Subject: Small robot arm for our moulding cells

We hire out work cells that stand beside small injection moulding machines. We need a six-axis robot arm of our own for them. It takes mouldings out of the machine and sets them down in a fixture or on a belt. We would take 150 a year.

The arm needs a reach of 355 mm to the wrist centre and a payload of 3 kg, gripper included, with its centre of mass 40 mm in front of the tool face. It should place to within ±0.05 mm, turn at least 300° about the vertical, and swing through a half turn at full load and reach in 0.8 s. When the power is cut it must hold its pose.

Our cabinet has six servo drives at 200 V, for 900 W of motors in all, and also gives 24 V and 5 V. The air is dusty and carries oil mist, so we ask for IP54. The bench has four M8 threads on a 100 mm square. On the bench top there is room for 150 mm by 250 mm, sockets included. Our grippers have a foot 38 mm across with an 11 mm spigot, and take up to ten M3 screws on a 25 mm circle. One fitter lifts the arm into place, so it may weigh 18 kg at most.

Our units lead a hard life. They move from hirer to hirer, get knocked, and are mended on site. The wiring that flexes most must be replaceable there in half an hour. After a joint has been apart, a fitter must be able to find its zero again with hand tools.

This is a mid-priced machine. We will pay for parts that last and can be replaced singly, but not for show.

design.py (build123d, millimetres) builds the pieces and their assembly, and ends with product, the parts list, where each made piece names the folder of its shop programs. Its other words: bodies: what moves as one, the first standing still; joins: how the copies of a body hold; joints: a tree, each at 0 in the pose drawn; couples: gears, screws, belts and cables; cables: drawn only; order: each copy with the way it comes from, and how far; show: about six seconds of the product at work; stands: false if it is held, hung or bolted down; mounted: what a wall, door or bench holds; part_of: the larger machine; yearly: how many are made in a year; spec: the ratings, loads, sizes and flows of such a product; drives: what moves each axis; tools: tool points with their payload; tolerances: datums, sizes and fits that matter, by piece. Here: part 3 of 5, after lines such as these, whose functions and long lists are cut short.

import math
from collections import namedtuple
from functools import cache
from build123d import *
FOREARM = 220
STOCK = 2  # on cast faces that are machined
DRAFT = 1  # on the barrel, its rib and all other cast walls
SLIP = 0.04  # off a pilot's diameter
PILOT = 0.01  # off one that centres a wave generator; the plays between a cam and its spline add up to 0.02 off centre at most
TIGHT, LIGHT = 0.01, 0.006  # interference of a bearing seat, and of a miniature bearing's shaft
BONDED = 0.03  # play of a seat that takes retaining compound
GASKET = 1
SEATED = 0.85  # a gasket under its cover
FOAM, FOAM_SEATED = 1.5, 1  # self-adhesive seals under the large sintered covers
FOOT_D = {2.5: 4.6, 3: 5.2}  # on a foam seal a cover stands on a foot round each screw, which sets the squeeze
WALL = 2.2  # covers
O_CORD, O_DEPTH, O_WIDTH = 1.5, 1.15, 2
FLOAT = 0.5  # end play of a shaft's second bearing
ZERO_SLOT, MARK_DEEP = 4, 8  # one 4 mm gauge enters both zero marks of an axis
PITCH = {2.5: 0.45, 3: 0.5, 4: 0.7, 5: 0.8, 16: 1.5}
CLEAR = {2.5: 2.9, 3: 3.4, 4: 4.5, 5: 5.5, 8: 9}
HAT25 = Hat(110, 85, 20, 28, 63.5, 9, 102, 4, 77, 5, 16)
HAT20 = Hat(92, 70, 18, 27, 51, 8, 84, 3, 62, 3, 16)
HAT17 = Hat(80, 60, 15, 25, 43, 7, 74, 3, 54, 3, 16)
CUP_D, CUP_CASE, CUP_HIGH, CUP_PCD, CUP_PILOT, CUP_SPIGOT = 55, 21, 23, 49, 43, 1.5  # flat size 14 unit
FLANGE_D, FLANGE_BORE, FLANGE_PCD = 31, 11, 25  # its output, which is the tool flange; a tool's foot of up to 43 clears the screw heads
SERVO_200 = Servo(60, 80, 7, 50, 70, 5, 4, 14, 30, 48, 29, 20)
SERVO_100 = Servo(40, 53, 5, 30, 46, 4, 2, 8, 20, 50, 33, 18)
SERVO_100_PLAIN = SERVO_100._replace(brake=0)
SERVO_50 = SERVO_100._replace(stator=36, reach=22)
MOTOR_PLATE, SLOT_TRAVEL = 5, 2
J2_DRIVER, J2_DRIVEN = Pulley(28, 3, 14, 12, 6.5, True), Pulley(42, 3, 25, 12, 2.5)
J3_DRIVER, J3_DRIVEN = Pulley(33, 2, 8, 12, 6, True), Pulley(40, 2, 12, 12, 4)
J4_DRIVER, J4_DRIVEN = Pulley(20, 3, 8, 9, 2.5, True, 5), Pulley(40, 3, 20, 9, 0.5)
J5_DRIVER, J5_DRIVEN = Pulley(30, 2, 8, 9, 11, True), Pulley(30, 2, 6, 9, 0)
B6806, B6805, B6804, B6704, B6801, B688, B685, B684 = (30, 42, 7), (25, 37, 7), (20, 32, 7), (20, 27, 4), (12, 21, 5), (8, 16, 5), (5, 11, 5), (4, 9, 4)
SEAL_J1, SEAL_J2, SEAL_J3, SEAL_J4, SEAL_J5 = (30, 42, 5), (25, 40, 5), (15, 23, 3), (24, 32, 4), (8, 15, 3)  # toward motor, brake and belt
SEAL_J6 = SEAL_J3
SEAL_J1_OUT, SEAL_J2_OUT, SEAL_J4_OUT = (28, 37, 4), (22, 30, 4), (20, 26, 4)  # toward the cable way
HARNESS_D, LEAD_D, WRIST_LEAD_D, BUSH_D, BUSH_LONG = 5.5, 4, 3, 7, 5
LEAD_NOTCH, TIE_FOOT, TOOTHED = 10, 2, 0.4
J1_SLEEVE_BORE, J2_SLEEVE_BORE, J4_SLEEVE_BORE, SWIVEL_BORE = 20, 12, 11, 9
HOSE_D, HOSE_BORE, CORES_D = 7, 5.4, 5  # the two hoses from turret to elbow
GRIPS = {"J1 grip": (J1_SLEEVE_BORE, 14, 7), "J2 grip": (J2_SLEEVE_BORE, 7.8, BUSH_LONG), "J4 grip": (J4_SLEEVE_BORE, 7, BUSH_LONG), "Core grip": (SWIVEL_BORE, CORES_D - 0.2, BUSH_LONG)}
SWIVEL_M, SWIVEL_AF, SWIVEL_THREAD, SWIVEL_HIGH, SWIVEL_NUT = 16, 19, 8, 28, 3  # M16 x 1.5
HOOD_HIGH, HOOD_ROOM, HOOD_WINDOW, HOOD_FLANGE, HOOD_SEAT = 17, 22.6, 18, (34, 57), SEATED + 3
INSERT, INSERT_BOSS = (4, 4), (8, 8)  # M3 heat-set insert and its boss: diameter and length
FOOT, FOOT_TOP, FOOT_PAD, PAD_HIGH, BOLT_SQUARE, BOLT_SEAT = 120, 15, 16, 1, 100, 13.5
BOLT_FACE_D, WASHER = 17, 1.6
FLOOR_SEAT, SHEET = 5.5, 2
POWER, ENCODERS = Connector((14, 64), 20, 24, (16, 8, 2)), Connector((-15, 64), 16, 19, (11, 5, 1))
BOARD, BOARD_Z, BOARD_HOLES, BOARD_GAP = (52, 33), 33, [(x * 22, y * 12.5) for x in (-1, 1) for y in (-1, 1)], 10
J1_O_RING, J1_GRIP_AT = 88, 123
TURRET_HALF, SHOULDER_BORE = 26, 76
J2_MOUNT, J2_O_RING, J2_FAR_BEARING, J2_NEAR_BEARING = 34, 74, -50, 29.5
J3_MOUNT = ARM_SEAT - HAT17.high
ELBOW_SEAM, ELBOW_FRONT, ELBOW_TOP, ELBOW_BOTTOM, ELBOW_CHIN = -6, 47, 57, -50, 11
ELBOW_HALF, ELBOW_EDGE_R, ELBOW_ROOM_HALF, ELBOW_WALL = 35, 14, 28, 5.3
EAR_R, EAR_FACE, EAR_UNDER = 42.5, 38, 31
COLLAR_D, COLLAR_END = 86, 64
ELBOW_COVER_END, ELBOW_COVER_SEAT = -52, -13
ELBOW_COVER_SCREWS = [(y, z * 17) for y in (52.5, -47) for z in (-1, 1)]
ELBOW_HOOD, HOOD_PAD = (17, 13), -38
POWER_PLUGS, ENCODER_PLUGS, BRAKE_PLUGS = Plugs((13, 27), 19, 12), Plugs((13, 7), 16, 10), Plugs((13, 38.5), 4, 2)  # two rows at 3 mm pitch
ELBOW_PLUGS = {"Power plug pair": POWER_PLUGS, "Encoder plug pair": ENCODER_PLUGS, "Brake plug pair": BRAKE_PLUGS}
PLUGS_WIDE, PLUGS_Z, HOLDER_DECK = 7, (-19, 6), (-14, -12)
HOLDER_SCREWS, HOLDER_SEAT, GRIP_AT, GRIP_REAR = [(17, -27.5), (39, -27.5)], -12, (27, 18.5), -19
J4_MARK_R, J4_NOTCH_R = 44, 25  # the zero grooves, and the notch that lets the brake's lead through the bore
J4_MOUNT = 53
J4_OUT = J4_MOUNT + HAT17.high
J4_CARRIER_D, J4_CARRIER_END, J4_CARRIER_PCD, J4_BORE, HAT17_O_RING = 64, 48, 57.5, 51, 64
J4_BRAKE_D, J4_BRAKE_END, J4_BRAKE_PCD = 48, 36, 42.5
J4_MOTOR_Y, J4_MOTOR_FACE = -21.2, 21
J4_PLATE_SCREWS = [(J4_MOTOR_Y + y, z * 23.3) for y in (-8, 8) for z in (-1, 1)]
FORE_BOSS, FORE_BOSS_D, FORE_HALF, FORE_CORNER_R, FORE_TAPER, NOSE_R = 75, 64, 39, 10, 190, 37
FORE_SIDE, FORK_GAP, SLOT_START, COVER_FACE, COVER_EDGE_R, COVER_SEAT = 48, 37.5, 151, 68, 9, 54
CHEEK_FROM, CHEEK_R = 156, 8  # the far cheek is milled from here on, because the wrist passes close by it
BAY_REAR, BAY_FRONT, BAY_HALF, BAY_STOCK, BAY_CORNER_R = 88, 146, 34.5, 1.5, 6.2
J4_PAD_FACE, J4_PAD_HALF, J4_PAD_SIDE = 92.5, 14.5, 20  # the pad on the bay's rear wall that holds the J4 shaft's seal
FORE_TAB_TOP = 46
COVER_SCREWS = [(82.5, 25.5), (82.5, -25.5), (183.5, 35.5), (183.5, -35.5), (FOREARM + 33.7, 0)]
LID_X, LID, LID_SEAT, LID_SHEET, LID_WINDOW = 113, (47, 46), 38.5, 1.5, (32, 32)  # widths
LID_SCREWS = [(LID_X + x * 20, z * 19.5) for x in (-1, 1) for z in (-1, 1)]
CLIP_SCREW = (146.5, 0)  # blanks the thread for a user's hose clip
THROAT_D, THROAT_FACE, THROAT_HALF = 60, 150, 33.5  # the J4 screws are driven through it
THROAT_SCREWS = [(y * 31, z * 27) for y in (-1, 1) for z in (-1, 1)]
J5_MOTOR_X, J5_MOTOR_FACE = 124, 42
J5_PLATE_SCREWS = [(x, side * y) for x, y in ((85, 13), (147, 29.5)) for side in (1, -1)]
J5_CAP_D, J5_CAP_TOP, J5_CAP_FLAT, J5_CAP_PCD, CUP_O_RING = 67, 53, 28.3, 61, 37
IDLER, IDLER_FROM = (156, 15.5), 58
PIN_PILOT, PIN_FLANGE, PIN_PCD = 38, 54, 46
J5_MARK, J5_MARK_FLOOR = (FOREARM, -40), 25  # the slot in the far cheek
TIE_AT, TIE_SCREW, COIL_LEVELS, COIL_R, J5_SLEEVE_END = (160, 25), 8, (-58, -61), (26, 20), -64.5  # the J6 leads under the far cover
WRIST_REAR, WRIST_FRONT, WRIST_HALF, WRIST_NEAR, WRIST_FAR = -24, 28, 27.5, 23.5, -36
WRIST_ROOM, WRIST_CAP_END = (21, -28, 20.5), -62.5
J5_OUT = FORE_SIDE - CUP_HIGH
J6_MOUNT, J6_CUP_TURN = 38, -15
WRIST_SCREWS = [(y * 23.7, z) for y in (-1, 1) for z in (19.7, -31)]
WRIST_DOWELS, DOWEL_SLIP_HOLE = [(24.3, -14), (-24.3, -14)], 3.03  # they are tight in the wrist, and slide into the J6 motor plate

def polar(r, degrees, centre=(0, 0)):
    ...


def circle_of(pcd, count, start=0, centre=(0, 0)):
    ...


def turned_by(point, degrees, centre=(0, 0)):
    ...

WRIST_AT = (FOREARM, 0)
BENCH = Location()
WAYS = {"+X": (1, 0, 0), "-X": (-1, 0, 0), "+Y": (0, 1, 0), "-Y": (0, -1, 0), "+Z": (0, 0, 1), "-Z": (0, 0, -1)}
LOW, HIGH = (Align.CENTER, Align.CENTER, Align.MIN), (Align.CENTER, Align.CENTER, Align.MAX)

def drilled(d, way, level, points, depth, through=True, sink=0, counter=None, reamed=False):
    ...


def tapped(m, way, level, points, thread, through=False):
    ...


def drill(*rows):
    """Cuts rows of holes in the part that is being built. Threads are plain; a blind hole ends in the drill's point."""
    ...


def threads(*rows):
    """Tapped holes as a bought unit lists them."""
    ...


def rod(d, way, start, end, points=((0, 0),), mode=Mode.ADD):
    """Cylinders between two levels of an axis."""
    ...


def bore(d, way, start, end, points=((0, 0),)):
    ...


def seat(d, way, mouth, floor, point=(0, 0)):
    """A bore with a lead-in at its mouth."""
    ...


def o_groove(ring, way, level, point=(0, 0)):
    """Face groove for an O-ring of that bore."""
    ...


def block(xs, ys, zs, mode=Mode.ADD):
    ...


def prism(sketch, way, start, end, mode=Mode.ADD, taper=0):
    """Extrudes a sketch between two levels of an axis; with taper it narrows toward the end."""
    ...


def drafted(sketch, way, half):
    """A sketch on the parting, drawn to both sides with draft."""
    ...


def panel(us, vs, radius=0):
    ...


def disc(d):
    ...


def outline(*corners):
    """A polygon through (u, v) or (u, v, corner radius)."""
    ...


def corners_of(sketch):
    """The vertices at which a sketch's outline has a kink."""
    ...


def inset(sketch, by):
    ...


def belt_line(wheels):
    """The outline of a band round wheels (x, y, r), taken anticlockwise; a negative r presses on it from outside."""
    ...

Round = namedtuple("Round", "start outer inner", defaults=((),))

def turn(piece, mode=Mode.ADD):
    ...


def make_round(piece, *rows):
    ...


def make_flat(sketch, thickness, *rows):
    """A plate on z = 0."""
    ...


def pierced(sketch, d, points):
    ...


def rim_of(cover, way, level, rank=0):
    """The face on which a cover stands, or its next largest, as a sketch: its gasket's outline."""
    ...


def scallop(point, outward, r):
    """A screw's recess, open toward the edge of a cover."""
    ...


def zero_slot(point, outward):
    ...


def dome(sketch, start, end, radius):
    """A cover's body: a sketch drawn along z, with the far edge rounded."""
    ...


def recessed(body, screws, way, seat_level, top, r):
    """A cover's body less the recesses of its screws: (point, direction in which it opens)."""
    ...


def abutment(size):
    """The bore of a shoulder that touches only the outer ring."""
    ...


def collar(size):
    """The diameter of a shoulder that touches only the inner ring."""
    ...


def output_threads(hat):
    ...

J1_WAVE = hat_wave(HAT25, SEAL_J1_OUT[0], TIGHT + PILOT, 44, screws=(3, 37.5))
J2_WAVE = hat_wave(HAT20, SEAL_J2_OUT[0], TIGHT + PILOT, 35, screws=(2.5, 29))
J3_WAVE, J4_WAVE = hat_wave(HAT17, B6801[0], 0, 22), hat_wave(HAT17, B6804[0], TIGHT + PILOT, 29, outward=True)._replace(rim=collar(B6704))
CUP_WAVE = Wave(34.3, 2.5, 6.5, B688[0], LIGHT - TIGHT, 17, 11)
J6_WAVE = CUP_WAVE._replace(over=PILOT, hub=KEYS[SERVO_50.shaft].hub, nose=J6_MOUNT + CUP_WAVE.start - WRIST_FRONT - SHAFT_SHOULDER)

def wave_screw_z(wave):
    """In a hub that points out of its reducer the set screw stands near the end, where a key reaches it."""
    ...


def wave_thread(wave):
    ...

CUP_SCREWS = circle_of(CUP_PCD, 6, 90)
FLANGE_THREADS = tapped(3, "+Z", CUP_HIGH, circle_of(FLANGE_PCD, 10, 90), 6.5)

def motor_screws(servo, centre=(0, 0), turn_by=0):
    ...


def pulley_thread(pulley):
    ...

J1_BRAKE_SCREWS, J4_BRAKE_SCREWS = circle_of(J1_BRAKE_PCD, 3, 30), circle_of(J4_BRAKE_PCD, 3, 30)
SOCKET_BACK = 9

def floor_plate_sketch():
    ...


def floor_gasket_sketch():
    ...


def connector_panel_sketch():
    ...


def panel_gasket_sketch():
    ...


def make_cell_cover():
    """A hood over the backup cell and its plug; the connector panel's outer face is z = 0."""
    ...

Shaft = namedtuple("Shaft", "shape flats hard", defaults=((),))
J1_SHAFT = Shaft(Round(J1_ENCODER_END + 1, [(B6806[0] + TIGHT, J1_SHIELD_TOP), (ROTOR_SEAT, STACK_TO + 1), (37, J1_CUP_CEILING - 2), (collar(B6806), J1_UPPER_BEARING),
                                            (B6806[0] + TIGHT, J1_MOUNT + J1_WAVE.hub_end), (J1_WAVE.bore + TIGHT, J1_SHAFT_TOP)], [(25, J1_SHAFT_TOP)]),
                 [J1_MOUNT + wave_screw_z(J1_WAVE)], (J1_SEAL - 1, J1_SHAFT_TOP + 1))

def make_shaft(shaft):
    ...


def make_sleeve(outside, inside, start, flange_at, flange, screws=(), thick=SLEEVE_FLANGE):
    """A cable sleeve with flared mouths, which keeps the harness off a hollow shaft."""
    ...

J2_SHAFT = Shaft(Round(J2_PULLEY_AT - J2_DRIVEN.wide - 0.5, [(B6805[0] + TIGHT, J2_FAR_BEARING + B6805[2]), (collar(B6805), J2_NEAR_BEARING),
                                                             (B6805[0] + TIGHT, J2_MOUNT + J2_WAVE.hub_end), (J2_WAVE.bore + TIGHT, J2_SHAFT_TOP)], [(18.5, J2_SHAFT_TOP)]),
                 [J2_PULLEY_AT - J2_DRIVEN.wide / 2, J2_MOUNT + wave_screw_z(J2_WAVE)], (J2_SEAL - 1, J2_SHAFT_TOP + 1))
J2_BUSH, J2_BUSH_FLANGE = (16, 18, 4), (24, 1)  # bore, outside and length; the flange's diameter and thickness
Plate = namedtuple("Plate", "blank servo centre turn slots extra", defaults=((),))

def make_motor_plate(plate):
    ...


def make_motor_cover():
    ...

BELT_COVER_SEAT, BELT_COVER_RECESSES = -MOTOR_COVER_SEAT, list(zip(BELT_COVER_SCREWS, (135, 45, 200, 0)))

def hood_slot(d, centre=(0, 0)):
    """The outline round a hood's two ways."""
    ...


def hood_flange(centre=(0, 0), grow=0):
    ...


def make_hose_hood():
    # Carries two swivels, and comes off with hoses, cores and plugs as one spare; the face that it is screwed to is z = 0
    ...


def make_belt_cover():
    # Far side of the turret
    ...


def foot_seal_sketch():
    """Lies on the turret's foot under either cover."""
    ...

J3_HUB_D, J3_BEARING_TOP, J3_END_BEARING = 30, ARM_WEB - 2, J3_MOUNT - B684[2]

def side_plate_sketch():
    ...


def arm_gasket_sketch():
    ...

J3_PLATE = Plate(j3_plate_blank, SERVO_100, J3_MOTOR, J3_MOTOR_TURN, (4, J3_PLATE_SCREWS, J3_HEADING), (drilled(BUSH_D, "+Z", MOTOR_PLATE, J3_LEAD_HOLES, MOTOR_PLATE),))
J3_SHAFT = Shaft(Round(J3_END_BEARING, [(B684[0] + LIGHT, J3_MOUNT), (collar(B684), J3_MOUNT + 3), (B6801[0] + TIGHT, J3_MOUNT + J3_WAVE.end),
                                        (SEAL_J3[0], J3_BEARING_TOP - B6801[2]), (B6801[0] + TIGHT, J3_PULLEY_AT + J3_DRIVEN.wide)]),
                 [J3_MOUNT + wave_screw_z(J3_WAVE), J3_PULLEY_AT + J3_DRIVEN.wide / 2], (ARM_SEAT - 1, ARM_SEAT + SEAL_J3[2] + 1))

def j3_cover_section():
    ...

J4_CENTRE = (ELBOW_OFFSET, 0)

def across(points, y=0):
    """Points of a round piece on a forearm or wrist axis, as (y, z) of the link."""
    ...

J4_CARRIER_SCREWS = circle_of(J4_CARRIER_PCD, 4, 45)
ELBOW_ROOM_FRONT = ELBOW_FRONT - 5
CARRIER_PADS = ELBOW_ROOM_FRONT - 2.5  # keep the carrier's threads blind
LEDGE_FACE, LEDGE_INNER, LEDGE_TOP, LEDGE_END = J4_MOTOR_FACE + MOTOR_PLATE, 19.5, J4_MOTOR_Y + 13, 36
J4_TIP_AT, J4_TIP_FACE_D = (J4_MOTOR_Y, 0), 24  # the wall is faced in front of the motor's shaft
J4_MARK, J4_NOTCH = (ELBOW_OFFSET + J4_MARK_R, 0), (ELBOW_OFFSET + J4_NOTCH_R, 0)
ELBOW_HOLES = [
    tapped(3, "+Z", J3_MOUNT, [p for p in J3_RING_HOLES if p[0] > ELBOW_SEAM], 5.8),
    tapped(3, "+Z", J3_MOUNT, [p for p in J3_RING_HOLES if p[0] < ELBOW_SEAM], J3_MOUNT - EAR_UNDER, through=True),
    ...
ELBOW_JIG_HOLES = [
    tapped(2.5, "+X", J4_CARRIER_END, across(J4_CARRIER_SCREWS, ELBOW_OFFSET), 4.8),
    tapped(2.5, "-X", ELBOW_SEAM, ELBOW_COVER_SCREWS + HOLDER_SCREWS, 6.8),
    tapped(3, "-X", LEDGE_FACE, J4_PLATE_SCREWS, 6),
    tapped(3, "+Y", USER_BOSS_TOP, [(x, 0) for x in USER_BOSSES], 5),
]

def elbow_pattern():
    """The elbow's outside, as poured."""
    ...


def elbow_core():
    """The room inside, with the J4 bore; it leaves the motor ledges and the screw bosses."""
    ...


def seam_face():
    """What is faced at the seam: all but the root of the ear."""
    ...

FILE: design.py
def ledge_face():
    """The cut that faces the ledges; it also takes off whatever the core leaves in the way of the J4 motor and its plate."""
    return panel((ELBOW_BOTTOM + 7.4, LEDGE_TOP + 9), (0.2 - ELBOW_ROOM_HALF, ELBOW_ROOM_HALF - 0.2), 8.5)


@cache
def make_elbow():
    with BuildPart() as elbow:
        add(elbow_pattern())
        add(elbow_core(), mode=Mode.SUBTRACT)
        prism(seam_face(), "X", -EAR_R - 1, ELBOW_SEAM, Mode.SUBTRACT)
        prism(ledge_face(), "X", ELBOW_SEAM, LEDGE_FACE, Mode.SUBTRACT)
        bore(J4_TIP_FACE_D, "X", ELBOW_ROOM_FRONT - STOCK, ELBOW_ROOM_FRONT, [J4_TIP_AT])
        prism(hood_flange(ELBOW_HOOD, 2), "Z", HOOD_PAD - STOCK, HOOD_PAD, Mode.SUBTRACT)
        prism(hood_slot(HOOD_WINDOW, ELBOW_HOOD), "Z", HOOD_PAD, 1 - ELBOW_ROOM_HALF, Mode.SUBTRACT)
        block((COLLAR_END, COLLAR_END + 5), (-60, 80), (-60, 60), Mode.SUBTRACT)
        seat(HAT17.d, "+X", COLLAR_END, J4_MOUNT, J4_CENTRE)
        bore(HAT17_O_RING + 2 * O_WIDTH, "X", J4_MOUNT - O_DEPTH, J4_MOUNT, [J4_CENTRE])
        bore(J4_CARRIER_D, "X", J4_CARRIER_END, J4_MOUNT, [J4_CENTRE])
        bore(J4_BORE, "X", CARRIER_PADS - 1, J4_CARRIER_END, [J4_CENTRE])
        prism(scallop(J4_NOTCH, 180, LEAD_NOTCH / 2), "X", CARRIER_PADS - 1, J4_CARRIER_END, Mode.SUBTRACT)
        prism(zero_slot(J4_MARK, 0), "X", COLLAR_END - MARK_DEEP, COLLAR_END, Mode.SUBTRACT)
        seat(HAT17.d, "+Z", EAR_FACE, J3_MOUNT)
        o_groove(HAT17_O_RING, "+Z", J3_MOUNT)
        seat(B684[1] + PILOT, "+Z", J3_MOUNT, J3_END_BEARING - FLOAT)
        drill(*ELBOW_HOLES, *ELBOW_JIG_HOLES)
    return elbow.part


def elbow_cover_body(t, start):
    with BuildSketch() as side:
        with BuildLine():
            back = ThreePointArc((ELBOW_SEAM + 8, ELBOW_TOP + 1), (-39.5, 32.5), (ELBOW_COVER_END, -8))
            Polyline(back @ 1, (ELBOW_COVER_END, ELBOW_BOTTOM), (30, ELBOW_BOTTOM), (30, ELBOW_TOP + 1), back @ 0)
        make_face()
        for point, radius in (((ELBOW_COVER_END, ELBOW_BOTTOM), 15), ((ELBOW_COVER_END, -8), 30), ((ELBOW_SEAM + 8, ELBOW_TOP + 1), 30)):
            fillet(side.vertices().sort_by_distance((*point, 0))[0], radius)
    with BuildPart() as body:
        prism(inset(side.sketch, t), "Z", t - ELBOW_HALF, ELBOW_HALF - t)
        fillet([e for f in body.faces().filter_by(Plane.XY) for e in f.edges() if e.center().X < 25], ELBOW_EDGE_R - t)
        block((start, 40), (-80, 80), (-50, 50), Mode.SUBTRACT)
        gap = 0.5 + t
        bore(2 * (EAR_R + gap), "Z", EAR_UNDER - gap, 50)
        block((ELBOW_SEAM - 3 - gap, 40), (-EAR_R - gap - 0.1, EAR_R + gap + 0.1), (EAR_UNDER - gap, 50), Mode.SUBTRACT)
    return body.part


ELBOW_COVER_RECESSES = [(p, 0 if p[0] > 0 else 180) for p in ELBOW_COVER_SCREWS]


@cache
def make_elbow_cover():
    rim, screws = ELBOW_SEAM - FOAM_SEATED, ELBOW_COVER_RECESSES
    with BuildPart() as outside:
        add(elbow_cover_body(0, rim))
        prism(outline((rim, 45), (rim, ELBOW_TOP - 0.3), (-29, 49.5, 1), (-31, 38)), "Z", -10, 10)  # crest
    with BuildPart() as cover:
        add(recessed(outside.part, screws, "X", ELBOW_COVER_SEAT, -70, 2.7))
        add(recessed(elbow_cover_body(WALL, rim + 1), screws, "X", 0, -70, 4.2), mode=Mode.SUBTRACT)
        rod(FOOT_D[2.5], "X", rim, ELBOW_SEAM, ELBOW_COVER_SCREWS)
        bore(CLEAR[2.5], "X", ELBOW_SEAM, ELBOW_COVER_SEAT, ELBOW_COVER_SCREWS)
    return cover.part


def make_plug_holder():
    # Carries the plug pairs over the hood's window, and the grip of the wrist leads
    (y, z), grip_front = GRIP_AT, GRIP_REAR + BUSH_LONG
    with BuildPart() as holder:
        prism(panel((GRIP_REAR, 25.5), (1.3, 44.5), 2), "Z", *HOLDER_DECK)
        block((GRIP_REAR, grip_front), (y - 4, y + 4), (HOLDER_DECK[1], z))
        rod(J4_SLEEVE_BORE + 4, "X", GRIP_REAR, grip_front, [GRIP_AT])
        bore(J4_SLEEVE_BORE, "X", GRIP_REAR, grip_front, [GRIP_AT])
        block((GRIP_REAR, grip_front), (y, y + J4_SLEEVE_BORE), (z - 1.8, z + 1.8), Mode.SUBTRACT)  # lets the leads out for a change of the J4 belt
        for u, v in HOLDER_SCREWS:
            prism(panel((u - 3, u + 3), (v - 3, HOLDER_DECK[1]), 1), "X", HOLDER_SEAT, ELBOW_SEAM)
        bore(CLEAR[2.5], "X", HOLDER_SEAT, ELBOW_SEAM, HOLDER_SCREWS)
        for plugs in ELBOW_PLUGS.values():
            with Locations((*plugs.at, HOLDER_DECK[0])):
                Box(plugs.long + 2.4, PLUGS_WIDE + 0.4, HOLDER_DECK[1] - HOLDER_DECK[0], align=LOW, mode=Mode.SUBTRACT)
    return holder.part


# The J4 shaft has a bearing on each side of its cam: one in the carrier, which locates it, and one in the forearm
J4_COLLAR, J4_END_BEARING = J4_CARRIER_END + B6804[2], J4_MOUNT + J4_WAVE.hub_end + FLOAT
J4_NOSE = J4_MOUNT + J4_WAVE.start - 1
J4_NOSE_SEAL = J4_NOSE - SEAL_J4[2]
J4_CARRIER = Round(J4_CARRIER_END, [(J4_CARRIER_D - PILOT, J4_MOUNT), (50, J4_MOUNT + 1), (38, J4_NOSE)],
                   [(B6804[1] - TIGHT, J4_COLLAR), (abutment(B6804), J4_NOSE_SEAL), (SEAL_J4[1], J4_NOSE)])
J4_CARRIER_SUNK = 3
J4_CARRIER_HOLES = [
    drilled(CLEAR[2.5], "+Z", J4_MOUNT, J4_CARRIER_SCREWS, J4_MOUNT - J4_CARRIER_END, counter=(4.8, J4_CARRIER_SUNK)),
    tapped(2.5, "-Z", J4_CARRIER_END, J4_BRAKE_SCREWS, 4),
]
J4_PULLEY_AT = J4_BRAKE_END - J4_DRIVEN.nose
J4_SEAL = J4_END_BEARING + B6704[2] + FLOAT
J4_SHAFT_END = J4_SEAL + SEAL_J4_OUT[2] - 0.5
J4_SHAFT = Shaft(Round(J4_PULLEY_AT - J4_DRIVEN.wide, [(B6804[0] + TIGHT, J4_COLLAR), (SEAL_J4[0], J4_MOUNT + J4_WAVE.start), (B6704[0] + TIGHT, J4_SHAFT_END)], [(16, J4_SHAFT_END)]),
                 [J4_PULLEY_AT - J4_DRIVEN.wide / 2, J4_MOUNT + wave_screw_z(J4_WAVE)], (J4_NOSE_SEAL - 0.5, J4_SHAFT_END + 1))
J4_SLEEVE_SCREWS = circle_of(38, 2, 30)


def make_j4_carrier():
    return make_round(J4_CARRIER, *J4_CARRIER_HOLES)


def make_j4_sleeve():
    return make_sleeve(13.5, J4_SLEEVE_BORE, J4_SHAFT.shape.start - 1, J4_PAD_FACE, 45, J4_SLEEVE_SCREWS)


def j4_plate_blank():
    """Centred on the motor's axis."""
    return outline((-27, -19.8, 9), (27, -19.8, 9), (27, 20.5, 5), (-27, 20.5, 5))


J4_PLATE = Plate(j4_plate_blank, SERVO_100_PLAIN, (0, 0), 90, (3, [(-z, y - J4_MOTOR_Y) for y, z in J4_PLATE_SCREWS], 90))

# ---------------------------------------------------------------- forearm and J5

J4_OUT_TURN = 22.5
J4_OUT_HOLES = circle_of(HAT17.out_pcd, HAT17.out_n, J4_OUT_TURN)[::2]
J5_CAP_SCREWS = [polar(J5_CAP_PCD / 2, a) for a in (60, 120, 240, 300)]
PIN_SCREWS = circle_of(PIN_PCD, 4, 45)
J4_HUB_ROOM, J4_SLEEVE_HOLE = 32, 14


def at_wrist(points):
    return [(FOREARM + x, y) for x, y in points]

FOREARM_HOLES = [
    tapped(3, "+Z", FORE_SIDE, COVER_SCREWS + at_wrist(J5_CAP_SCREWS), 7),
    tapped(3, "+Z", J5_MOTOR_FACE, J5_PLATE_SCREWS, 5.8),
    tapped(3, "-Z", -FORE_SIDE, COVER_SCREWS + at_wrist(PIN_SCREWS) + [(TIE_AT[0], TIE_AT[1] - TIE_SCREW)], 7),
    drilled(CLEAR[3], "-X", J4_OUT, across(J4_OUT_HOLES), BAY_REAR - J4_OUT),
    tapped(3, "+Y", LID_SEAT, LID_SCREWS, LID_SEAT - BAY_HALF + 0.5, through=True),
    tapped(3, "+Y", FORE_HALF, [CLIP_SCREW], 4.8),
]
FOREARM_JIG_HOLES = [tapped(3, "+X", J4_PAD_FACE, across(J4_SLEEVE_SCREWS), 4.8), tapped(3, "+X", THROAT_FACE, THROAT_SCREWS, 5.8)]


@cache
def forearm_outline():
    rear = J4_OUT + FORE_CORNER_R
    low, high = FORE_CORNER_R - FORE_HALF, FORE_HALF - FORE_CORNER_R
    with BuildSketch() as sketch:
        add(belt_line([(rear, high, FORE_CORNER_R), (rear, low, FORE_CORNER_R), (FORE_TAPER, low, FORE_CORNER_R), (*WRIST_AT, NOSE_R), (FORE_TAPER, high, FORE_CORNER_R)]))
    return sketch.sketch


@cache
def forearm_pattern():
    """The forearm's outside, as poured; it parts on the J4 axis."""
    side, near, far = FORE_SIDE + STOCK + 0.5, FORK_GAP - 0.3, STOCK - FORK_GAP
    plan = outline((J4_OUT + 0.1, -side), (270, -side), (270, far), (SLOT_START, far, 3), (SLOT_START, near, 3), (270, near), (270, side), (J4_OUT + 0.1, side))
    with BuildPart() as tab:
        prism(panel((FORE_BOSS + 0.3, 95), (-4.5, 4.5), 1), "Y", 25, FORE_TAB_TOP, taper=DRAFT)
        prism(outline((83, FORE_TAB_TOP + 0.5), (96, FORE_TAB_TOP + 0.5), (96, 30)), "Z", -9, 9, Mode.SUBTRACT)
    with BuildPart() as boss:
        rod(FORE_BOSS_D + 2 * STOCK, "X", FORE_BOSS - 2 * STOCK, J4_OUT + 6)
        add(drafted(panel((FORE_BOSS - STOCK - 0.6, 100), (-40, 40)), "Y", FORE_BOSS_D / 2 + STOCK + 1), mode=Mode.INTERSECT)
    with BuildPart() as pattern:
        prism(forearm_outline(), "Z", -side - 1, side + 1)
        add(drafted(plan, "Y", FORE_HALF + 1), mode=Mode.INTERSECT)
        add(boss.part)
        add(tab.part)  # J4 zero mark
        prism(lid_outline(), "Y", FORE_HALF - 1, LID_SEAT + STOCK, taper=DRAFT)
    return pattern.part


def j4_pad_outline():
    foot = J4_PAD_HALF + J4_PAD_FACE - BAY_REAR
    return outline((BAY_REAR, -foot), (J4_PAD_FACE, -J4_PAD_HALF), (J4_PAD_FACE, J4_PAD_HALF), (BAY_REAR, foot))


@cache
def forearm_core():
    """The J5 motor's bay from side to side, its throat toward the fork, and the flat for the throat's lid."""
    rear = BAY_REAR + BAY_STOCK
    with BuildPart() as core:
        prism(outline((rear, -BAY_HALF, 6), (BAY_FRONT, -BAY_HALF, 14), (BAY_FRONT, BAY_HALF, 14), (rear, BAY_HALF, 6)), "Z", -FORE_SIDE - 4, FORE_SIDE + 4)
        prism(inset(j4_pad_outline(), -BAY_STOCK), "Z", -J4_PAD_SIDE - BAY_STOCK, J4_PAD_SIDE + BAY_STOCK, Mode.SUBTRACT)
        fillet(core.faces().sort_by(Axis.X)[0].inner_wires()[0].edges(), 2)
        rod(THROAT_D, "X", BAY_FRONT - 10, THROAT_FACE)
        block((THROAT_FACE, THROAT_FACE + 8), (-FORE_HALF - 1, FORE_HALF + 1), (-THROAT_HALF - 1, THROAT_HALF + 1))
    return core.part


def bay_face():
    """The cut that faces the bay's rear wall."""
    return panel((BAY_REAR, BAY_REAR + 20), (0.2 - BAY_HALF, BAY_HALF - 0.2), BAY_CORNER_R)


def j4_pad_face():
    """The same cut where it passes over the seal's pad."""
    with BuildSketch() as sketch:
        add(bay_face())
        add(j4_pad_outline(), mode=Mode.SUBTRACT)
        fillet(ShapeList(corners_of(sketch)).group_by(Axis.X)[0], BAY_CORNER_R)
    return sketch.sketch


def boss_outline():
    """The J4 boss is milled outside too, round the zero mark, so that its wall is even."""
    with BuildSketch() as sketch:
        Circle(FORE_BOSS_D / 2)
        add(panel((0, FORE_TAB_TOP + 1), (-5, 5)))
        fillet([v for v in corners_of(sketch) if v.X < FORE_TAB_TOP], 3.2)
    return sketch.sketch


def j5_plate_blank():
    half = [(83.3, 21, 2), (140, 21, 3), (140, 33.5, 3), (154, 33.5, 3), (163, 18, 5)]
    return outline(*[(x, -y, r) for x, y, r in half], *half[::-1])


def j5_plate_recess():
    return inset(j5_plate_blank(), -SLOT_TRAVEL / 2 - 0.5)


def lid_outline(grow=0):
    return panel((LID_X - LID[0] / 2 - grow, LID_X + LID[0] / 2 + grow), (-LID[1] / 2 - grow, LID[1] / 2 + grow), 3 + grow)


def lid_window():
    return panel((LID_X - LID_WINDOW[0] / 2, LID_X + LID_WINDOW[0] / 2), (-LID_WINDOW[1] / 2, LID_WINDOW[1] / 2), 4)


@cache
def make_forearm():
    with BuildPart() as forearm:
        add(forearm_pattern())
        add(forearm_core(), mode=Mode.SUBTRACT)
        for side in (1, -1):
            block((60, 270), (-60, 60), (side * FORE_SIDE, side * 60), Mode.SUBTRACT)
        block((60, FORE_BOSS), (-60, 60), (-60, 60), Mode.SUBTRACT)
        prism(disc(FORE_BOSS_D + 3 * STOCK) - boss_outline(), "X", FORE_BOSS, J4_OUT, Mode.SUBTRACT)
        prism(panel((CHEEK_FROM, 280), (-FORK_GAP, 0), CHEEK_R), "Y", -FORE_HALF, FORE_HALF, Mode.SUBTRACT)
        for side in (1, -1):
            prism(bay_face(), "Z", side * J4_PAD_SIDE, side * FORE_SIDE, Mode.SUBTRACT)
        prism(j4_pad_face(), "Z", -J4_PAD_SIDE, J4_PAD_SIDE, Mode.SUBTRACT)
        prism(j5_plate_recess(), "Z", J5_MOTOR_FACE, FORE_SIDE, Mode.SUBTRACT)
        seat(CUP_D, "+Z", FORE_SIDE, FORK_GAP - 2, WRIST_AT)
        seat(PIN_PILOT, "-Z", -FORE_SIDE, 2 - FORK_GAP, WRIST_AT)
        seat(HAT17.out, "-X", FORE_BOSS, J4_OUT)
        bore(J4_HUB_ROOM, "X", J4_OUT, J4_END_BEARING)
        seat(B6704[1] + PILOT, "-X", J4_END_BEARING, J4_SEAL)
        seat(SEAL_J4_OUT[1], "-X", J4_SEAL, J4_SEAL + SEAL_J4_OUT[2])
        bore(J4_SLEEVE_HOLE, "X", J4_SEAL, J4_PAD_FACE)
        prism(lid_outline(0.5), "Y", LID_SEAT, FORE_TAB_TOP, Mode.SUBTRACT)
        prism(lid_window(), "Y", BAY_HALF - 1, LID_SEAT, Mode.SUBTRACT)
        prism(zero_slot((J4_MARK_R, 0), 0), "X", FORE_BOSS, FORE_BOSS + MARK_DEEP, Mode.SUBTRACT)
        prism(zero_slot(J5_MARK, 90), "Y", J5_MARK_FLOOR, FORE_HALF, Mode.SUBTRACT)
        drill(*FOREARM_HOLES, *FOREARM_JIG_HOLES)
    return forearm.part


COVER_RECESSES = list(zip(COVER_SCREWS, (180, 180, 90, -90, 0)))


@cache
def make_forearm_cover():
    """The blue cover; the same piece serves both sides."""
    rim, wall, screws = FORE_SIDE + FOAM_SEATED, 2.5, COVER_RECESSES
    with BuildPart() as cover:
        add(recessed(dome(forearm_outline(), rim, COVER_FACE, COVER_EDGE_R), screws, "Z", COVER_SEAT, 80, 3.3))
        add(recessed(dome(inset(forearm_outline(), wall), rim - 1, COVER_FACE - 2, COVER_EDGE_R - wall), screws, "Z", 0, 80, 4.9), mode=Mode.SUBTRACT)
        rod(FOOT_D[3], "Z", FORE_SIDE, rim, COVER_SCREWS)
        bore(CLEAR[3], "Z", FORE_SIDE, COVER_SEAT, COVER_SCREWS)
    return cover.part


def lid_sketch():
    return pierced(lid_outline(), CLEAR[3], LID_SCREWS)


def lid_gasket_sketch():
    with BuildSketch() as sketch:
        add(lid_sketch())
        add(lid_window(), mode=Mode.SUBTRACT)
    return sketch.sketch


THROAT_LID_FACE = THROAT_FACE + FOAM_SEATED + 2


def make_throat_lid():
    """Stands on four feet, which set the squeeze of its foam ring; a collar stiffens it."""
    back = THROAT_FACE + FOAM_SEATED
    with BuildPart() as lid:
        prism(panel((-35.5, 35.5), (-THROAT_HALF, THROAT_HALF), 5), "X", back, THROAT_LID_FACE)
        rod(FOOT_D[3], "X", THROAT_FACE, back, THROAT_SCREWS)
        rod(THROAT_D - 3, "X", BAY_FRONT + 0.5, back)
        bore(THROAT_D - 8, "X", BAY_FRONT, back)
        bore(CLEAR[3], "X", THROAT_FACE, THROAT_LID_FACE, THROAT_SCREWS)
    return lid.part


def throat_seal_sketch():
    return pierced(disc(2 * THROAT_HALF), THROAT_D - 2.5, [(0, 0)])


J5_PLATE = Plate(j5_plate_blank, SERVO_50, (J5_MOTOR_X, 0), 90, (3, J5_PLATE_SCREWS, 0), (tapped(3, "+Z", MOTOR_PLATE, [IDLER], MOTOR_PLATE, through=True),))
IDLER_TOP = IDLER_FROM + B688[2]
IDLER_PIN = Round(J5_MOTOR_FACE + MOTOR_PLATE, [(collar(B688), IDLER_FROM), (B688[0] - BONDED, IDLER_TOP)])

J5_BEARING = FORE_SIDE - CUP_SPIGOT
J5_SEAL = J5_BEARING + B688[2] + 1
J5_BOSS_TOP = J5_SEAL + SEAL_J5[2]
J5_CAP = Round(J5_BEARING, [(CUP_PILOT - PILOT, FORE_SIDE), (J5_CAP_D, J5_CAP_TOP), (22, J5_BOSS_TOP)], [(B688[1] + 2 * PILOT, J5_BEARING + B688[2]), (abutment(B688) - 1, J5_SEAL), (SEAL_J5[1], J5_BOSS_TOP)])
J5_CAP_HOLES = [tapped(3, "-Z", FORE_SIDE, CUP_SCREWS, J5_CAP_TOP - FORE_SIDE, through=True), drilled(CLEAR[3], "-Z", FORE_SIDE, J5_CAP_SCREWS, J5_CAP_TOP - FORE_SIDE)]
J5_PULLEY_AT = J5_BOSS_TOP + 0.5
J5_PILOT_BEARING = FORE_SIDE - 13 - B685[2]
J5_SHAFT = Shaft(Round(J5_PILOT_BEARING, [(B685[0] + LIGHT, J5_PILOT_BEARING + B685[2]), (collar(B685), J5_PILOT_BEARING + B685[2] + 1), (B688[0] + LIGHT, FORE_SIDE - CUP_WAVE.start),
                                          (collar(B688), J5_BEARING), (B688[0] + LIGHT, J5_PULLEY_AT), (J5_DRIVEN.bore + LIGHT, J5_PULLEY_AT + J5_DRIVEN.wide)]),
                 [FORE_SIDE - wave_screw_z(CUP_WAVE), J5_PULLEY_AT + J5_DRIVEN.wide / 2], (J5_SEAL - 0.5, J5_BOSS_TOP))


def j5_cap_flat():
    """Clears the cover's front screw."""
    return panel((J5_CAP_FLAT, J5_CAP_D), (-J5_CAP_D / 2, J5_CAP_D / 2))


def make_j5_cap():
    with BuildPart() as cap:
        turn(J5_CAP)
        o_groove(CUP_O_RING, "-Z", J5_BEARING)
        prism(j5_cap_flat(), "Z", FORE_SIDE, J5_CAP_TOP, Mode.SUBTRACT)
        drill(*J5_CAP_HOLES)
    return cap.part


PIN_END = -FORE_SIDE - 4
# The reducer alone locates the wrist along J5: the pin slides into its bearing, and its collar stays clear
WRIST_PIN = Round(PIN_END, [(PIN_FLANGE, -FORE_SIDE), (PIN_PILOT - SLIP, -FORK_GAP), (collar(B6805), WRIST_FAR - FLOAT), (B6805[0] - BONDED, WRIST_FAR + B6805[2])], [(27, PIN_END + 4), (21, WRIST_FAR + B6805[2])])
WRIST_PIN_HOLES = [drilled(CLEAR[3], "-Z", PIN_END, PIN_SCREWS, -FORE_SIDE - PIN_END)]

# ---------------------------------------------------------------- wrist and J6

J5_OUT_HOLES = FLANGE_THREADS.points
WRIST_MARK, WRIST_MARK_TOP = (0, J5_MARK_FLOOR), WRIST_FAR + ZERO_SLOT  # in line with the cheek's slot when the wrist is straight
WRIST_HOLES = [
    tapped(3, "+X", WRIST_FRONT, WRIST_SCREWS, 6.5),
    drilled(3, "+X", WRIST_FRONT, WRIST_DOWELS, 6, through=False, reamed=True),
    tapped(3, "-X", WRIST_REAR, WRIST_SCREWS, 7),
]
WRIST_JIG_HOLES = [drilled(CLEAR[3], "-Z", WRIST_ROOM[2], J5_OUT_HOLES, J5_OUT - WRIST_ROOM[2], sink=6.8)]


def wrist_section():
    return panel((-WRIST_HALF, WRIST_HALF), (WRIST_FAR, WRIST_NEAR))


def wrist_room():
    return panel((-WRIST_ROOM[0], WRIST_ROOM[0]), WRIST_ROOM[1:], 5.5)


@cache
def make_wrist():
    with BuildPart() as wrist:
        prism(wrist_section(), "X", WRIST_REAR, WRIST_FRONT)
        rod(FLANGE_D, "Z", WRIST_NEAR, J5_OUT)
        turn(Round(J5_OUT - 1, [(FLANGE_BORE - SLIP, J5_OUT + 2)]))
        prism(wrist_room(), "X", WRIST_REAR, WRIST_FRONT, Mode.SUBTRACT)
        seat(B6805[1] - TIGHT, "-Z", WRIST_FAR, WRIST_FAR + B6805[2])
        bore(abutment(B6805), "Z", WRIST_FAR, WRIST_ROOM[1] + 2)
        prism(zero_slot(WRIST_MARK, 90), "Z", WRIST_FAR, WRIST_MARK_TOP, Mode.SUBTRACT)
        drill(*WRIST_HOLES, *WRIST_JIG_HOLES)
    return wrist.part


def make_j5_sleeve():
    """Turns with the wrist, and takes the J6 leads through the pin to their coil, so that J5 bends them and doesn't twist them."""
    floor, top = WRIST_ROOM[1], WRIST_ROOM[1] + 1.5
    with BuildPart() as sleeve:
        add(make_sleeve(19, 16.5, J5_SLEEVE_END, floor, 46, thick=top - floor))
        block((-23, 23), (-15, 15), (J5_SLEEVE_END, top), Mode.INTERSECT)
        prism(scallop((0, COIL_LEVELS[0] - 1), -90, 5), "X", -10, 0, Mode.SUBTRACT)
    return sleeve.part


def on_axis(points):
    """(y, z) of the wrist as points of a piece on the J6 axis."""
    return [(-z, y) for y, z in points]


J6_PLATE_SUNK, J6_CUP_SCREWS = 3.5, [turned_by(p, J6_CUP_TURN) for p in CUP_SCREWS]
J6_PLATE_HOLES = [
    tapped(3, "-Z", WRIST_FRONT, J6_CUP_SCREWS, J6_MOUNT - WRIST_FRONT, through=True),
    drilled(CLEAR[3], "+Z", J6_MOUNT, on_axis(WRIST_SCREWS), J6_MOUNT - WRIST_FRONT, counter=(5.8, J6_PLATE_SUNK)),
    tapped(SERVO_50.m, "-Z", WRIST_FRONT, motor_screws(SERVO_50, turn_by=0), 6.2),
    drilled(DOWEL_SLIP_HOLE, "-Z", WRIST_FRONT, on_axis(WRIST_DOWELS), 5, through=False, reamed=True),
]
J6_SHAFT_HOLE, J6_SPIGOT_TOP = 18, J6_MOUNT + CUP_SPIGOT


def j6_plate_outline():
    return panel((-WRIST_NEAR, -WRIST_FAR), (-WRIST_HALF, WRIST_HALF), 3)


def j6_plate_with_seat():
    with BuildSketch() as sketch:
        add(j6_plate_outline())
        Circle(CUP_D / 2 - 0.1)
        fillet(corners_of(sketch), 6)
    return sketch.sketch


@cache
def make_j6_plate():
    """Carries the J6 motor behind and its reducer in front."""
    with BuildPart() as plate:
        prism(j6_plate_with_seat(), "Z", WRIST_FRONT, J6_MOUNT)
        turn(Round(J6_MOUNT - 1, [(CUP_PILOT - PILOT, J6_SPIGOT_TOP)]))
        o_groove(CUP_O_RING, "+Z", J6_SPIGOT_TOP)
        seat(SERVO_50.pilot, "-Z", WRIST_FRONT, WRIST_FRONT + 3)
        bore(J6_SHAFT_HOLE, "Z", WRIST_FRONT, J6_SPIGOT_TOP)
        seat(SEAL_J6[1], "+Z", J6_SPIGOT_TOP, J6_SPIGOT_TOP - SEAL_J6[2])
        drill(*J6_PLATE_HOLES)
    return plate.part


WRIST_CAP_SEAT = WRIST_REAR - SEATED - 3


@cache
def make_wrist_cap():
    """Covers the J6 motor's tail, on the J6 axis."""
    rim, section = WRIST_REAR - SEATED, panel((-22.8, 29.5), (-23, 23), 11)
    with BuildPart() as cap:
        prism(inset(j6_plate_outline(), 0.5), "Z", WRIST_CAP_SEAT, rim)
        add(dome(section, rim, WRIST_CAP_END, 5))
        add(dome(inset(section, 2), rim + 1, WRIST_CAP_END + 2, 3), mode=Mode.SUBTRACT)
        bore(CLEAR[3], "Z", WRIST_CAP_SEAT, rim, on_axis(WRIST_SCREWS))
    return cap.part


def motor_cover_gasket_sketch():
    return rim_of(make_motor_cover(), "Z", TURRET_HALF + FOAM_SEATED)


def motor_cover_strip_sketch():
    return rim_of(make_motor_cover(), "Z", TURRET_HALF + FOAM_SEATED, 1)


def inside_feet(rim, recesses, m):
    """A gasket that passes on the inner side of its cover's feet only."""
    with BuildSketch() as sketch:
        add(rim)
        for point, outward in recesses:
            add(scallop(point, outward, FOOT_D[m] / 2 + 0.1), mode=Mode.SUBTRACT)
    return sketch.sketch


def belt_cover_gasket_sketch():
    return inside_feet(rim_of(make_belt_cover(), "Z", -TURRET_HALF - FOAM_SEATED), BELT_COVER_RECESSES, 3)


def j3_cover_gasket_sketch():
    return j3_cover_section() - inset(j3_cover_section(), 2)


def elbow_gasket_sketch():
    return inside_feet(rim_of(make_elbow_cover(), "X", ELBOW_SEAM - FOAM_SEATED), ELBOW_COVER_RECESSES, 2.5)


def forearm_gasket_sketch():
    return inside_feet(rim_of(make_forearm_cover(), "Z", FORE_SIDE + FOAM_SEATED), COVER_RECESSES, 3)


def hood_gasket_sketch():
    return rim_of(make_hose_hood(), "Z", SEATED)


def wrist_gasket_sketch():
    return rim_of(make_wrist_cap(), "Z", WRIST_REAR - SEATED)


def cell_gasket_sketch():
    return rim_of(make_cell_cover(), "Z", SEATED)


def make_cell_gasket():
    return make_flat(cell_gasket_sketch(), GASKET)


def make_hood_gasket():
    return make_flat(hood_gasket_sketch(), GASKET)


def make_foot_seal():
    return make_flat(foot_seal_sketch(), FOAM)


def make_throat_seal():
    return make_flat(throat_seal_sketch(), FOAM)


def make_floor_plate():
    return make_flat(floor_plate_sketch(), SHEET)


def make_connector_panel():
    return make_flat(connector_panel_sketch(), SHEET)


def make_side_plate():
    return make_flat(side_plate_sketch(), SHEET)


def make_lid():
    return make_flat(lid_sketch(), LID_SHEET)


def make_floor_gasket():
    return make_flat(floor_gasket_sketch(), GASKET)


def make_panel_gasket():
    return make_flat(panel_gasket_sketch(), GASKET)


def make_motor_cover_gasket():
    return make_flat(motor_cover_gasket_sketch(), FOAM)


def make_motor_cover_strip():
    return make_flat(motor_cover_strip_sketch(), FOAM)


def make_belt_cover_gasket():
    return make_flat(belt_cover_gasket_sketch(), FOAM)


def make_arm_gasket():
    return make_flat(arm_gasket_sketch(), GASKET)


def make_j3_cover_gasket():
    return make_flat(j3_cover_gasket_sketch(), FOAM)


def make_elbow_gasket():
    return make_flat(elbow_gasket_sketch(), FOAM)


def make_forearm_gasket():
    return make_flat(forearm_gasket_sketch(), FOAM)


def make_lid_gasket():
    return make_flat(lid_gasket_sketch(), GASKET)


def make_wrist_gasket():
    return make_flat(wrist_gasket_sketch(), GASKET)


def make_j1_shaft():
    return make_shaft(J1_SHAFT)


def make_j2_shaft():
    return make_shaft(J2_SHAFT)


def make_j3_shaft():
    return make_shaft(J3_SHAFT)


def make_j4_shaft():
    return make_shaft(J4_SHAFT)


def make_j5_shaft():
    return make_shaft(J5_SHAFT)


def make_j3_motor_plate():
    return make_motor_plate(J3_PLATE)


def make_j4_motor_plate():
    return make_motor_plate(J4_PLATE)


def make_j5_motor_plate():
    return make_motor_plate(J5_PLATE)


def make_idler_pin():
    return make_round(IDLER_PIN, drilled(CLEAR[3], "+Z", IDLER_TOP, [(0, 0)], IDLER_TOP - IDLER_PIN.start))


def make_wrist_pin():
    return make_round(WRIST_PIN, *WRIST_PIN_HOLES)


# ---------------------------------------------------------------- parts list

GREY, BLUE = "#c6c8ca paint", "#74a3d2 paint"
CAST, BAR, PLATE_STEEL, SHEET_METAL = "aluminium A356", "aluminium 6061-T6", "mild steel S235", "aluminium 5052-H32"  # the castings are heat treated to T6


def made(material, finish, *names):
    return {name: {"folder": name.lower().replace(" ", "_"), "material": material, "finish": finish} for name in names}


def bought(what, material, finish, grams, *rows):
    return {"bought": what, "material": material, "finish": finish, "grams": grams, **({"threads": threads(*rows)} if rows else {})}


def hat_unit(joint, what, hat, wave, grams):
    what = f"strain wave reducer, hat type, {what}, with crossed roller bearing ({joint})"
    return {
        f"{joint} bearing ring": bought(what, "steel", "blackened steel", grams[0]),
        f"{joint} flexspline": bought(what, "steel", "blackened steel", grams[1]),
        f"{joint} circular spline": bought(what, "steel", "polished steel", grams[2], output_threads(hat)),
        f"{joint} wave generator": bought(what, "steel", "steel", grams[3], *[] if wave.screws else [wave_thread(wave)]),
    }


def servo_unit(name, servo, what, grams):
    what = f"AC servo motor 200 V {what}, {servo.frame} mm frame, shaft {servo.shaft} x {servo.reach} with a key, {'24 V brake, ' * bool(servo.brake)}17-bit multi-turn encoder"
    looks = {"motor": "aluminium", "rotor": "steel", "encoder": "black plastic", "brake": "dark grey paint"}
    return {f"{name} {part}": bought(what, "plastic" if part == "encoder" else "steel", finish, g) for (part, finish), g in zip(looks.items(), grams)}


def pulley_piece(pulley, grams):
    kind = "flanged, with a keyway" if pulley.keyed else "no flanges"
    return bought(f"timing pulley {pulley.teeth} teeth, {pulley.pitch} mm pitch, bore {pulley.bore}, {kind}", "aluminium", "aluminium", grams, pulley_thread(pulley))


BEARINGS = {B6806: "6806", B6805: "6805", B6804: "6804", B6704: "6704", B6801: "6801", B688: "688", B685: "685", B684: "684"}
SEALS = (SEAL_J1, SEAL_J2, SEAL_J3, SEAL_J4, SEAL_J5, SEAL_J1_OUT, SEAL_J2_OUT, SEAL_J4_OUT)
CUP_UNIT = "strain wave reducer, flat cup type, size 14, 50:1, with crossed roller bearing"
J1_MOTOR_UNIT = "frameless servo motor 200 V 400 W 1.27 N m, 76 mm"
J1_BRAKE_UNIT, J4_BRAKE_UNIT = "spring-applied ring brake 24 V 8 W 1.3 N m", "spring-applied ring brake 24 V 5 W 0.6 N m"
SWIVEL_UNIT = f"ball-bearing hose swivel M{SWIVEL_M} x {PITCH[SWIVEL_M]} with seals, for PUR hose {HOSE_D} x {HOSE_BORE}, IP65"
J1_ENCODER_UNIT = "hollow absolute encoder 5 V, 17-bit multi-turn, bore 30"


def sealed_bearing(name, what, size, grams):
    return {f"{name} {ring}": bought("deep groove ball bearing {}, {} x {} x {}".format(what, *size), "steel", "steel", g) for ring, g in zip(("inner", "outer"), grams)}


def plug_pair(plugs, rating, grams):
    return bought(f"keyed and latched wire-to-wire connector with panel ears, {plugs.poles} poles, 3 mm pitch, {rating}", "PA6", "black plastic", grams)


def socket_with_nut(name, kind, rating, grams):
    thread = {"d": kind.thread, "pitch": 1, "from": [0, 0, 0]}
    return {
        f"{name} socket": {**bought(f"circular bulkhead connector with face seal, {sum(kind.pins)} pins, {rating}, IP67", "brass", "nickel", grams), "threads": [{"male": True, **thread, "to": [0, 0, -SOCKET_BACK]}]},
        f"{name} socket nut": {**bought(f"connector lock nut M{kind.thread} x 1", "brass", "nickel", round(grams / 10)), "threads": [{"male": False, **thread, "to": [0, 0, 3]}]},
    }


PIECES = {
    **made(CAST, GREY, "Base", "Turret", "Elbow", "Forearm"),
    **made(BAR, GREY, "Upper arm", "Wrist", "J6 motor plate", "Zero block"),
    **made(BAR, "aluminium", "J1 motor housing", "J1 end shield", "J1 output cap", "J2 carrier", "J2 motor plate", "J4 carrier", "Wrist pin"),
    **made("alloy steel 42CrMo4", "steel", "J1 shaft", "J2 shaft", "J3 shaft", "J4 shaft", "J5 shaft"),
    **made("steel C45", "blackened steel", "J5 cap", "Idler pin"),
    **made("steel C45", "steel", "J1 cam hub", "J2 cam hub"),
    **made(PLATE_STEEL, "zinc steel", "J3 motor plate", "J4 motor plate", "J5 motor plate"),
    **made(SHEET_METAL, GREY, "Floor plate", "Connector panel", "Forearm lid"),
    **made(SHEET_METAL, BLUE, "Side plate"),
    **made("PA12", BLUE, "Forearm cover"),
    **made("PA12", GREY, "J2 motor cover", "J2 belt cover", "J3 motor cover", "Elbow cover", "Throat lid", "Wrist cap", "Cell cover", "Hose hood"),
    **made("PA12", "white plastic", "J1 sleeve", "J2 sleeve", "J4 sleeve", "J5 sleeve", "Plug holder", "J2 lead guide"),
    **made("rubber NBR", "grey rubber", "Floor gasket", "Panel gasket", "Arm gasket", "Lid gasket", "Wrist gasket", "Cell gasket", "Hood gasket"),
    **made("foam", "grey rubber", "Foot seal", "Throat seal", "Motor cover gasket", "Motor cover strip", "Belt cover gasket", "J3 cover gasket", "Elbow gasket", "Forearm gasket"),  # closed-cell EPDM, adhesive on one side
    **made("FR4", "green plastic", "Encoder board"),
    **hat_unit("J1", "size 25, 80:1", HAT25, J1_WAVE, (440, 130, 440, 145)),
    **hat_unit("J2", "size 20, 80:1", HAT20, J2_WAVE, (290, 90, 280, 85)),
    **hat_unit("J3", "size 17, 100:1", HAT17, J3_WAVE, (185, 65, 195, 80)),
    **hat_unit("J4", "size 17, 50:1", HAT17, J4_WAVE, (185, 65, 195, 65)),
    "Wrist reducer housing": bought(CUP_UNIT, "steel", "blackened steel", 205),
    "Wrist reducer output": bought(CUP_UNIT, "steel", "polished steel", 85, FLANGE_THREADS),
    "Wrist wave generator": bought(CUP_UNIT, "steel", "steel", 30, wave_thread(CUP_WAVE)),
    "J6 wave generator": bought(CUP_UNIT, "steel", "steel", 40, wave_thread(J6_WAVE)),
    "J1 stator": bought(J1_MOTOR_UNIT, "steel", "copper", 430),
    "J1 magnet ring": bought(J1_MOTOR_UNIT, "steel", "dark grey paint", 90),
    "J1 brake": bought(J1_BRAKE_UNIT, "steel", "dark grey paint", 270),
    "J1 brake disc": bought(J1_BRAKE_UNIT, "steel", "steel", 45),
    "J1 encoder": bought(J1_ENCODER_UNIT, "plastic", "black plastic", 35),
    "J1 code disc": bought(J1_ENCODER_UNIT, "aluminium", "aluminium", 10),
    "J4 brake": bought(J4_BRAKE_UNIT, "steel", "dark grey paint", 85),
    "J4 brake disc": bought(J4_BRAKE_UNIT, "steel", "steel", 18),
    **servo_unit("J2", SERVO_200, "200 W 0.64 N m", (590, 210, 70, 380)),
    **servo_unit("J3", SERVO_100, "100 W 0.32 N m", (290, 90, 40, 190)),
    **servo_unit("J4", SERVO_100_PLAIN, "100 W 0.32 N m", (290, 75, 40)),
    **servo_unit("Wrist", SERVO_50, "50 W 0.16 N m", (200, 70, 40, 190)),
    "J2 motor pulley": pulley_piece(J2_DRIVER, 19), "J2 input pulley": pulley_piece(J2_DRIVEN, 23),
    "J3 motor pulley": pulley_piece(J3_DRIVER, 13), "J3 input pulley": pulley_piece(J3_DRIVEN, 12),
    "J4 motor pulley": pulley_piece(J4_DRIVER, 10), "J4 input pulley": pulley_piece(J4_DRIVEN, 18),
    "J5 motor pulley": pulley_piece(J5_DRIVER, 12), "J5 input pulley": pulley_piece(J5_DRIVEN, 5),
    **{f"{joint} belt": bought(f"timing belt {size}, glass cord", "rubber", "black rubber", 5) for joint, size in (("J2", "261-3M-9"), ("J3", "268-2GT-9"), ("J4", "165-3M-6"), ("J5", "252-2GT-6"))},
    **{f"Bearing {BEARINGS[size]} {ring}": {"bought": f"BEARING {BEARINGS[size]}"} for size in (B688, B685, B684) for ring in ("inner", "outer")},
    **sealed_bearing("Bearing 6806", "6806-2RS C3", B6806, (9, 16)),
    **sealed_bearing("Bearing 6805", "6805-2Z C3", B6805, (8, 14)),
    **sealed_bearing("Bearing 6804", "6804-2Z C3", B6804, (7, 11)),
    **sealed_bearing("Bearing 6704", "6704-2Z C3", B6704, (2, 4)),
    **sealed_bearing("Bearing 6801", "6801-2Z C3", B6801, (2, 4)),
    **sealed_bearing("Sealed bearing 6805", "6805-2RS with contact seals", B6805, (8, 14)),
    **{f"Shaft seal {d}": bought(f"radial shaft seal, steel case with an NBR skin, {d} x {outside} x {wide}", "rubber NBR", "black rubber", round(outside * wide / 50, 1)) for d, outside, wide in SEALS},

    **{f"O-ring {d}": {"bought": f"ORING {d}x{O_CORD}"} for d in (J1_O_RING, J2_O_RING, HAT17_O_RING, CUP_O_RING)},
    "Swivel body": {**bought(SWIVEL_UNIT, "PA6", "black plastic", 6), "threads": [{"male": True, "d": SWIVEL_M, "pitch": PITCH[SWIVEL_M], "from": [0, 0, 0], "to": [0, 0, -SWIVEL_THREAD]}]},
    "Swivel cap": bought(SWIVEL_UNIT, "PA6", "black plastic", 7),
    "Swivel nut": {**bought(f"lock nut M{SWIVEL_M} x {PITCH[SWIVEL_M]}", "brass", "nickel", 3), "threads": [{"male": False, "d": SWIVEL_M, "pitch": PITCH[SWIVEL_M], "from": [0, 0, 0], "to": [0, 0, SWIVEL_NUT]}]},
    "Insert": {"bought": f"INSERT M3x{INSERT[1]}"},
    "J2 bush": bought("flanged polymer plain bush {} x {} x {}".format(*J2_BUSH), "acetal (POM)", "dark grey plastic", 0.6),
    "Power plug pair": plug_pair(POWER_PLUGS, "250 V 5 A", 5),
    "Encoder plug pair": plug_pair(ENCODER_PLUGS, "60 V 2 A", 4),
    "Brake plug pair": plug_pair(BRAKE_PLUGS, "60 V 2 A", 1),
    "Base plug block": bought("connector block with five keyed and latched plug pairs of 2, 4, 6, 6 and 12 poles, 250 V 5 A, 10 A peak", "plastic", "black plastic", 17),
    "Harness junction": bought("connector block with four keyed and latched plug pairs of 6, 6, 10 and 12 poles, 250 V 5 A", "plastic", "black plastic", 17),
    **socket_with_nut("Power", POWER, "250 V 5 A, 10 A peak, leading earth pin bonded to the shell", 45),
    **socket_with_nut("Encoder", ENCODERS, "60 V 2 A", 28),
    "Backup cell": bought("primary lithium cell ER14505 3.6 V with wires and plug", "steel", "#5a3d8a plastic", 19),
    "Lead bush": bought("rubber cable bush 7 x 4 x 5", "rubber NBR", "black rubber", 0.2),
    **{name: bought("slit rubber cable bush {} x {:g} x {}".format(*size), "rubber NBR", "black rubber", round((size[0] ** 2 - size[1] ** 2) * size[2] / 1000, 1)) for name, size in GRIPS.items()},
    "Harness clamp": bought("cable tie on a two-screw mount 34 x 12", "plastic", "white plastic", 1.5),
    "Coil tie": bought("cable tie on a screwed stand-off mount 16 x 8", "plastic", "white plastic", 0.7),
    "Nut M3": {"bought": "ISO4032 M3", "finish": "stainless steel"},
    "Ring seal": bought("self-adhesive closed-cell EPDM foam tape 1.5 x 26 x 71", "foam", "black rubber", 0.4),
    "Flange cap": bought("steel sealing end cap with an NBR skin, 11 x 4", "rubber NBR", "black rubber", 0.4),
    "Earth terminal": bought("ring terminal M4 for 1.5 mm2", "copper", "tin", 1),
    "Toothed washer": bought("toothed lock washer DIN 6798 A 4.3", "stainless steel 304", "stainless steel", 0.1),
    "Toothed washer M3": bought("toothed lock washer DIN 6798 A 3.2", "stainless steel 304", "stainless steel", 0.05),
    "Board standoff": {"bought": f"STANDOFF M3x{BOARD_GAP}"},
    "Dowel": {"bought": "ISO2338 3x10"},
    "Foot washer": {"bought": "ISO7089 M8", "finish": "stainless steel"},
    # An M8 x 30, of which only the part above the bench is drawn
    "Foot bolt": {**bought("stainless M8 cap screw into the bench, drawn down to the bench's face", "stainless steel 304", "stainless steel", 15), "hosted": True,
                  "threads": [{"male": True, "d": 8, "pitch": 1.25, "from": [0, 0, 0], "to": [0, 0, -BOLT_SEAT - WASHER]}]},
}

# ---------------------------------------------------------------- where each copy goes, and in which order

# "glue" is retaining compound in a round seat, adhesive under a flange, and a foam seal's own adhesive. Screws go in with threadlocker,
# which also seals the through threads, and J6's keyway and faces that close metal on metal get liquid gasket; neither is listed as a join
AT, BODIES, JOINS = {}, {"base": []}, []
SCREW_KINDS = {"ISO4762": ("Cap screw", "blackened steel"), "ISO7380": ("Button screw", "stainless steel"), "ISO10642": ("Sunk screw", "blackened steel"),
               "ISO4026": ("Set screw", "blackened steel")}


def place(name, body, *places):
    """Enters copies of a piece, and gives their names."""
    first = len(AT.setdefault(name, []))
    AT[name] += places
    names = [f"{name}-{k + 1}" for k in range(first, len(AT[name]))]
    BODIES.setdefault(body, []).extend(names)
    return names


def world(frame, point):
    return [round(v, 4) for v in (frame * Pos(*point)).position]


def heading(frame, way):
    return [round(v, 6) for v in (frame * Pos(*WAYS.get(way, way))).position - frame.position]


def put(names, frame=BENCH, way="+Z", travel=180):
    return {"put": names, "from": heading(frame, way), "travel": travel}
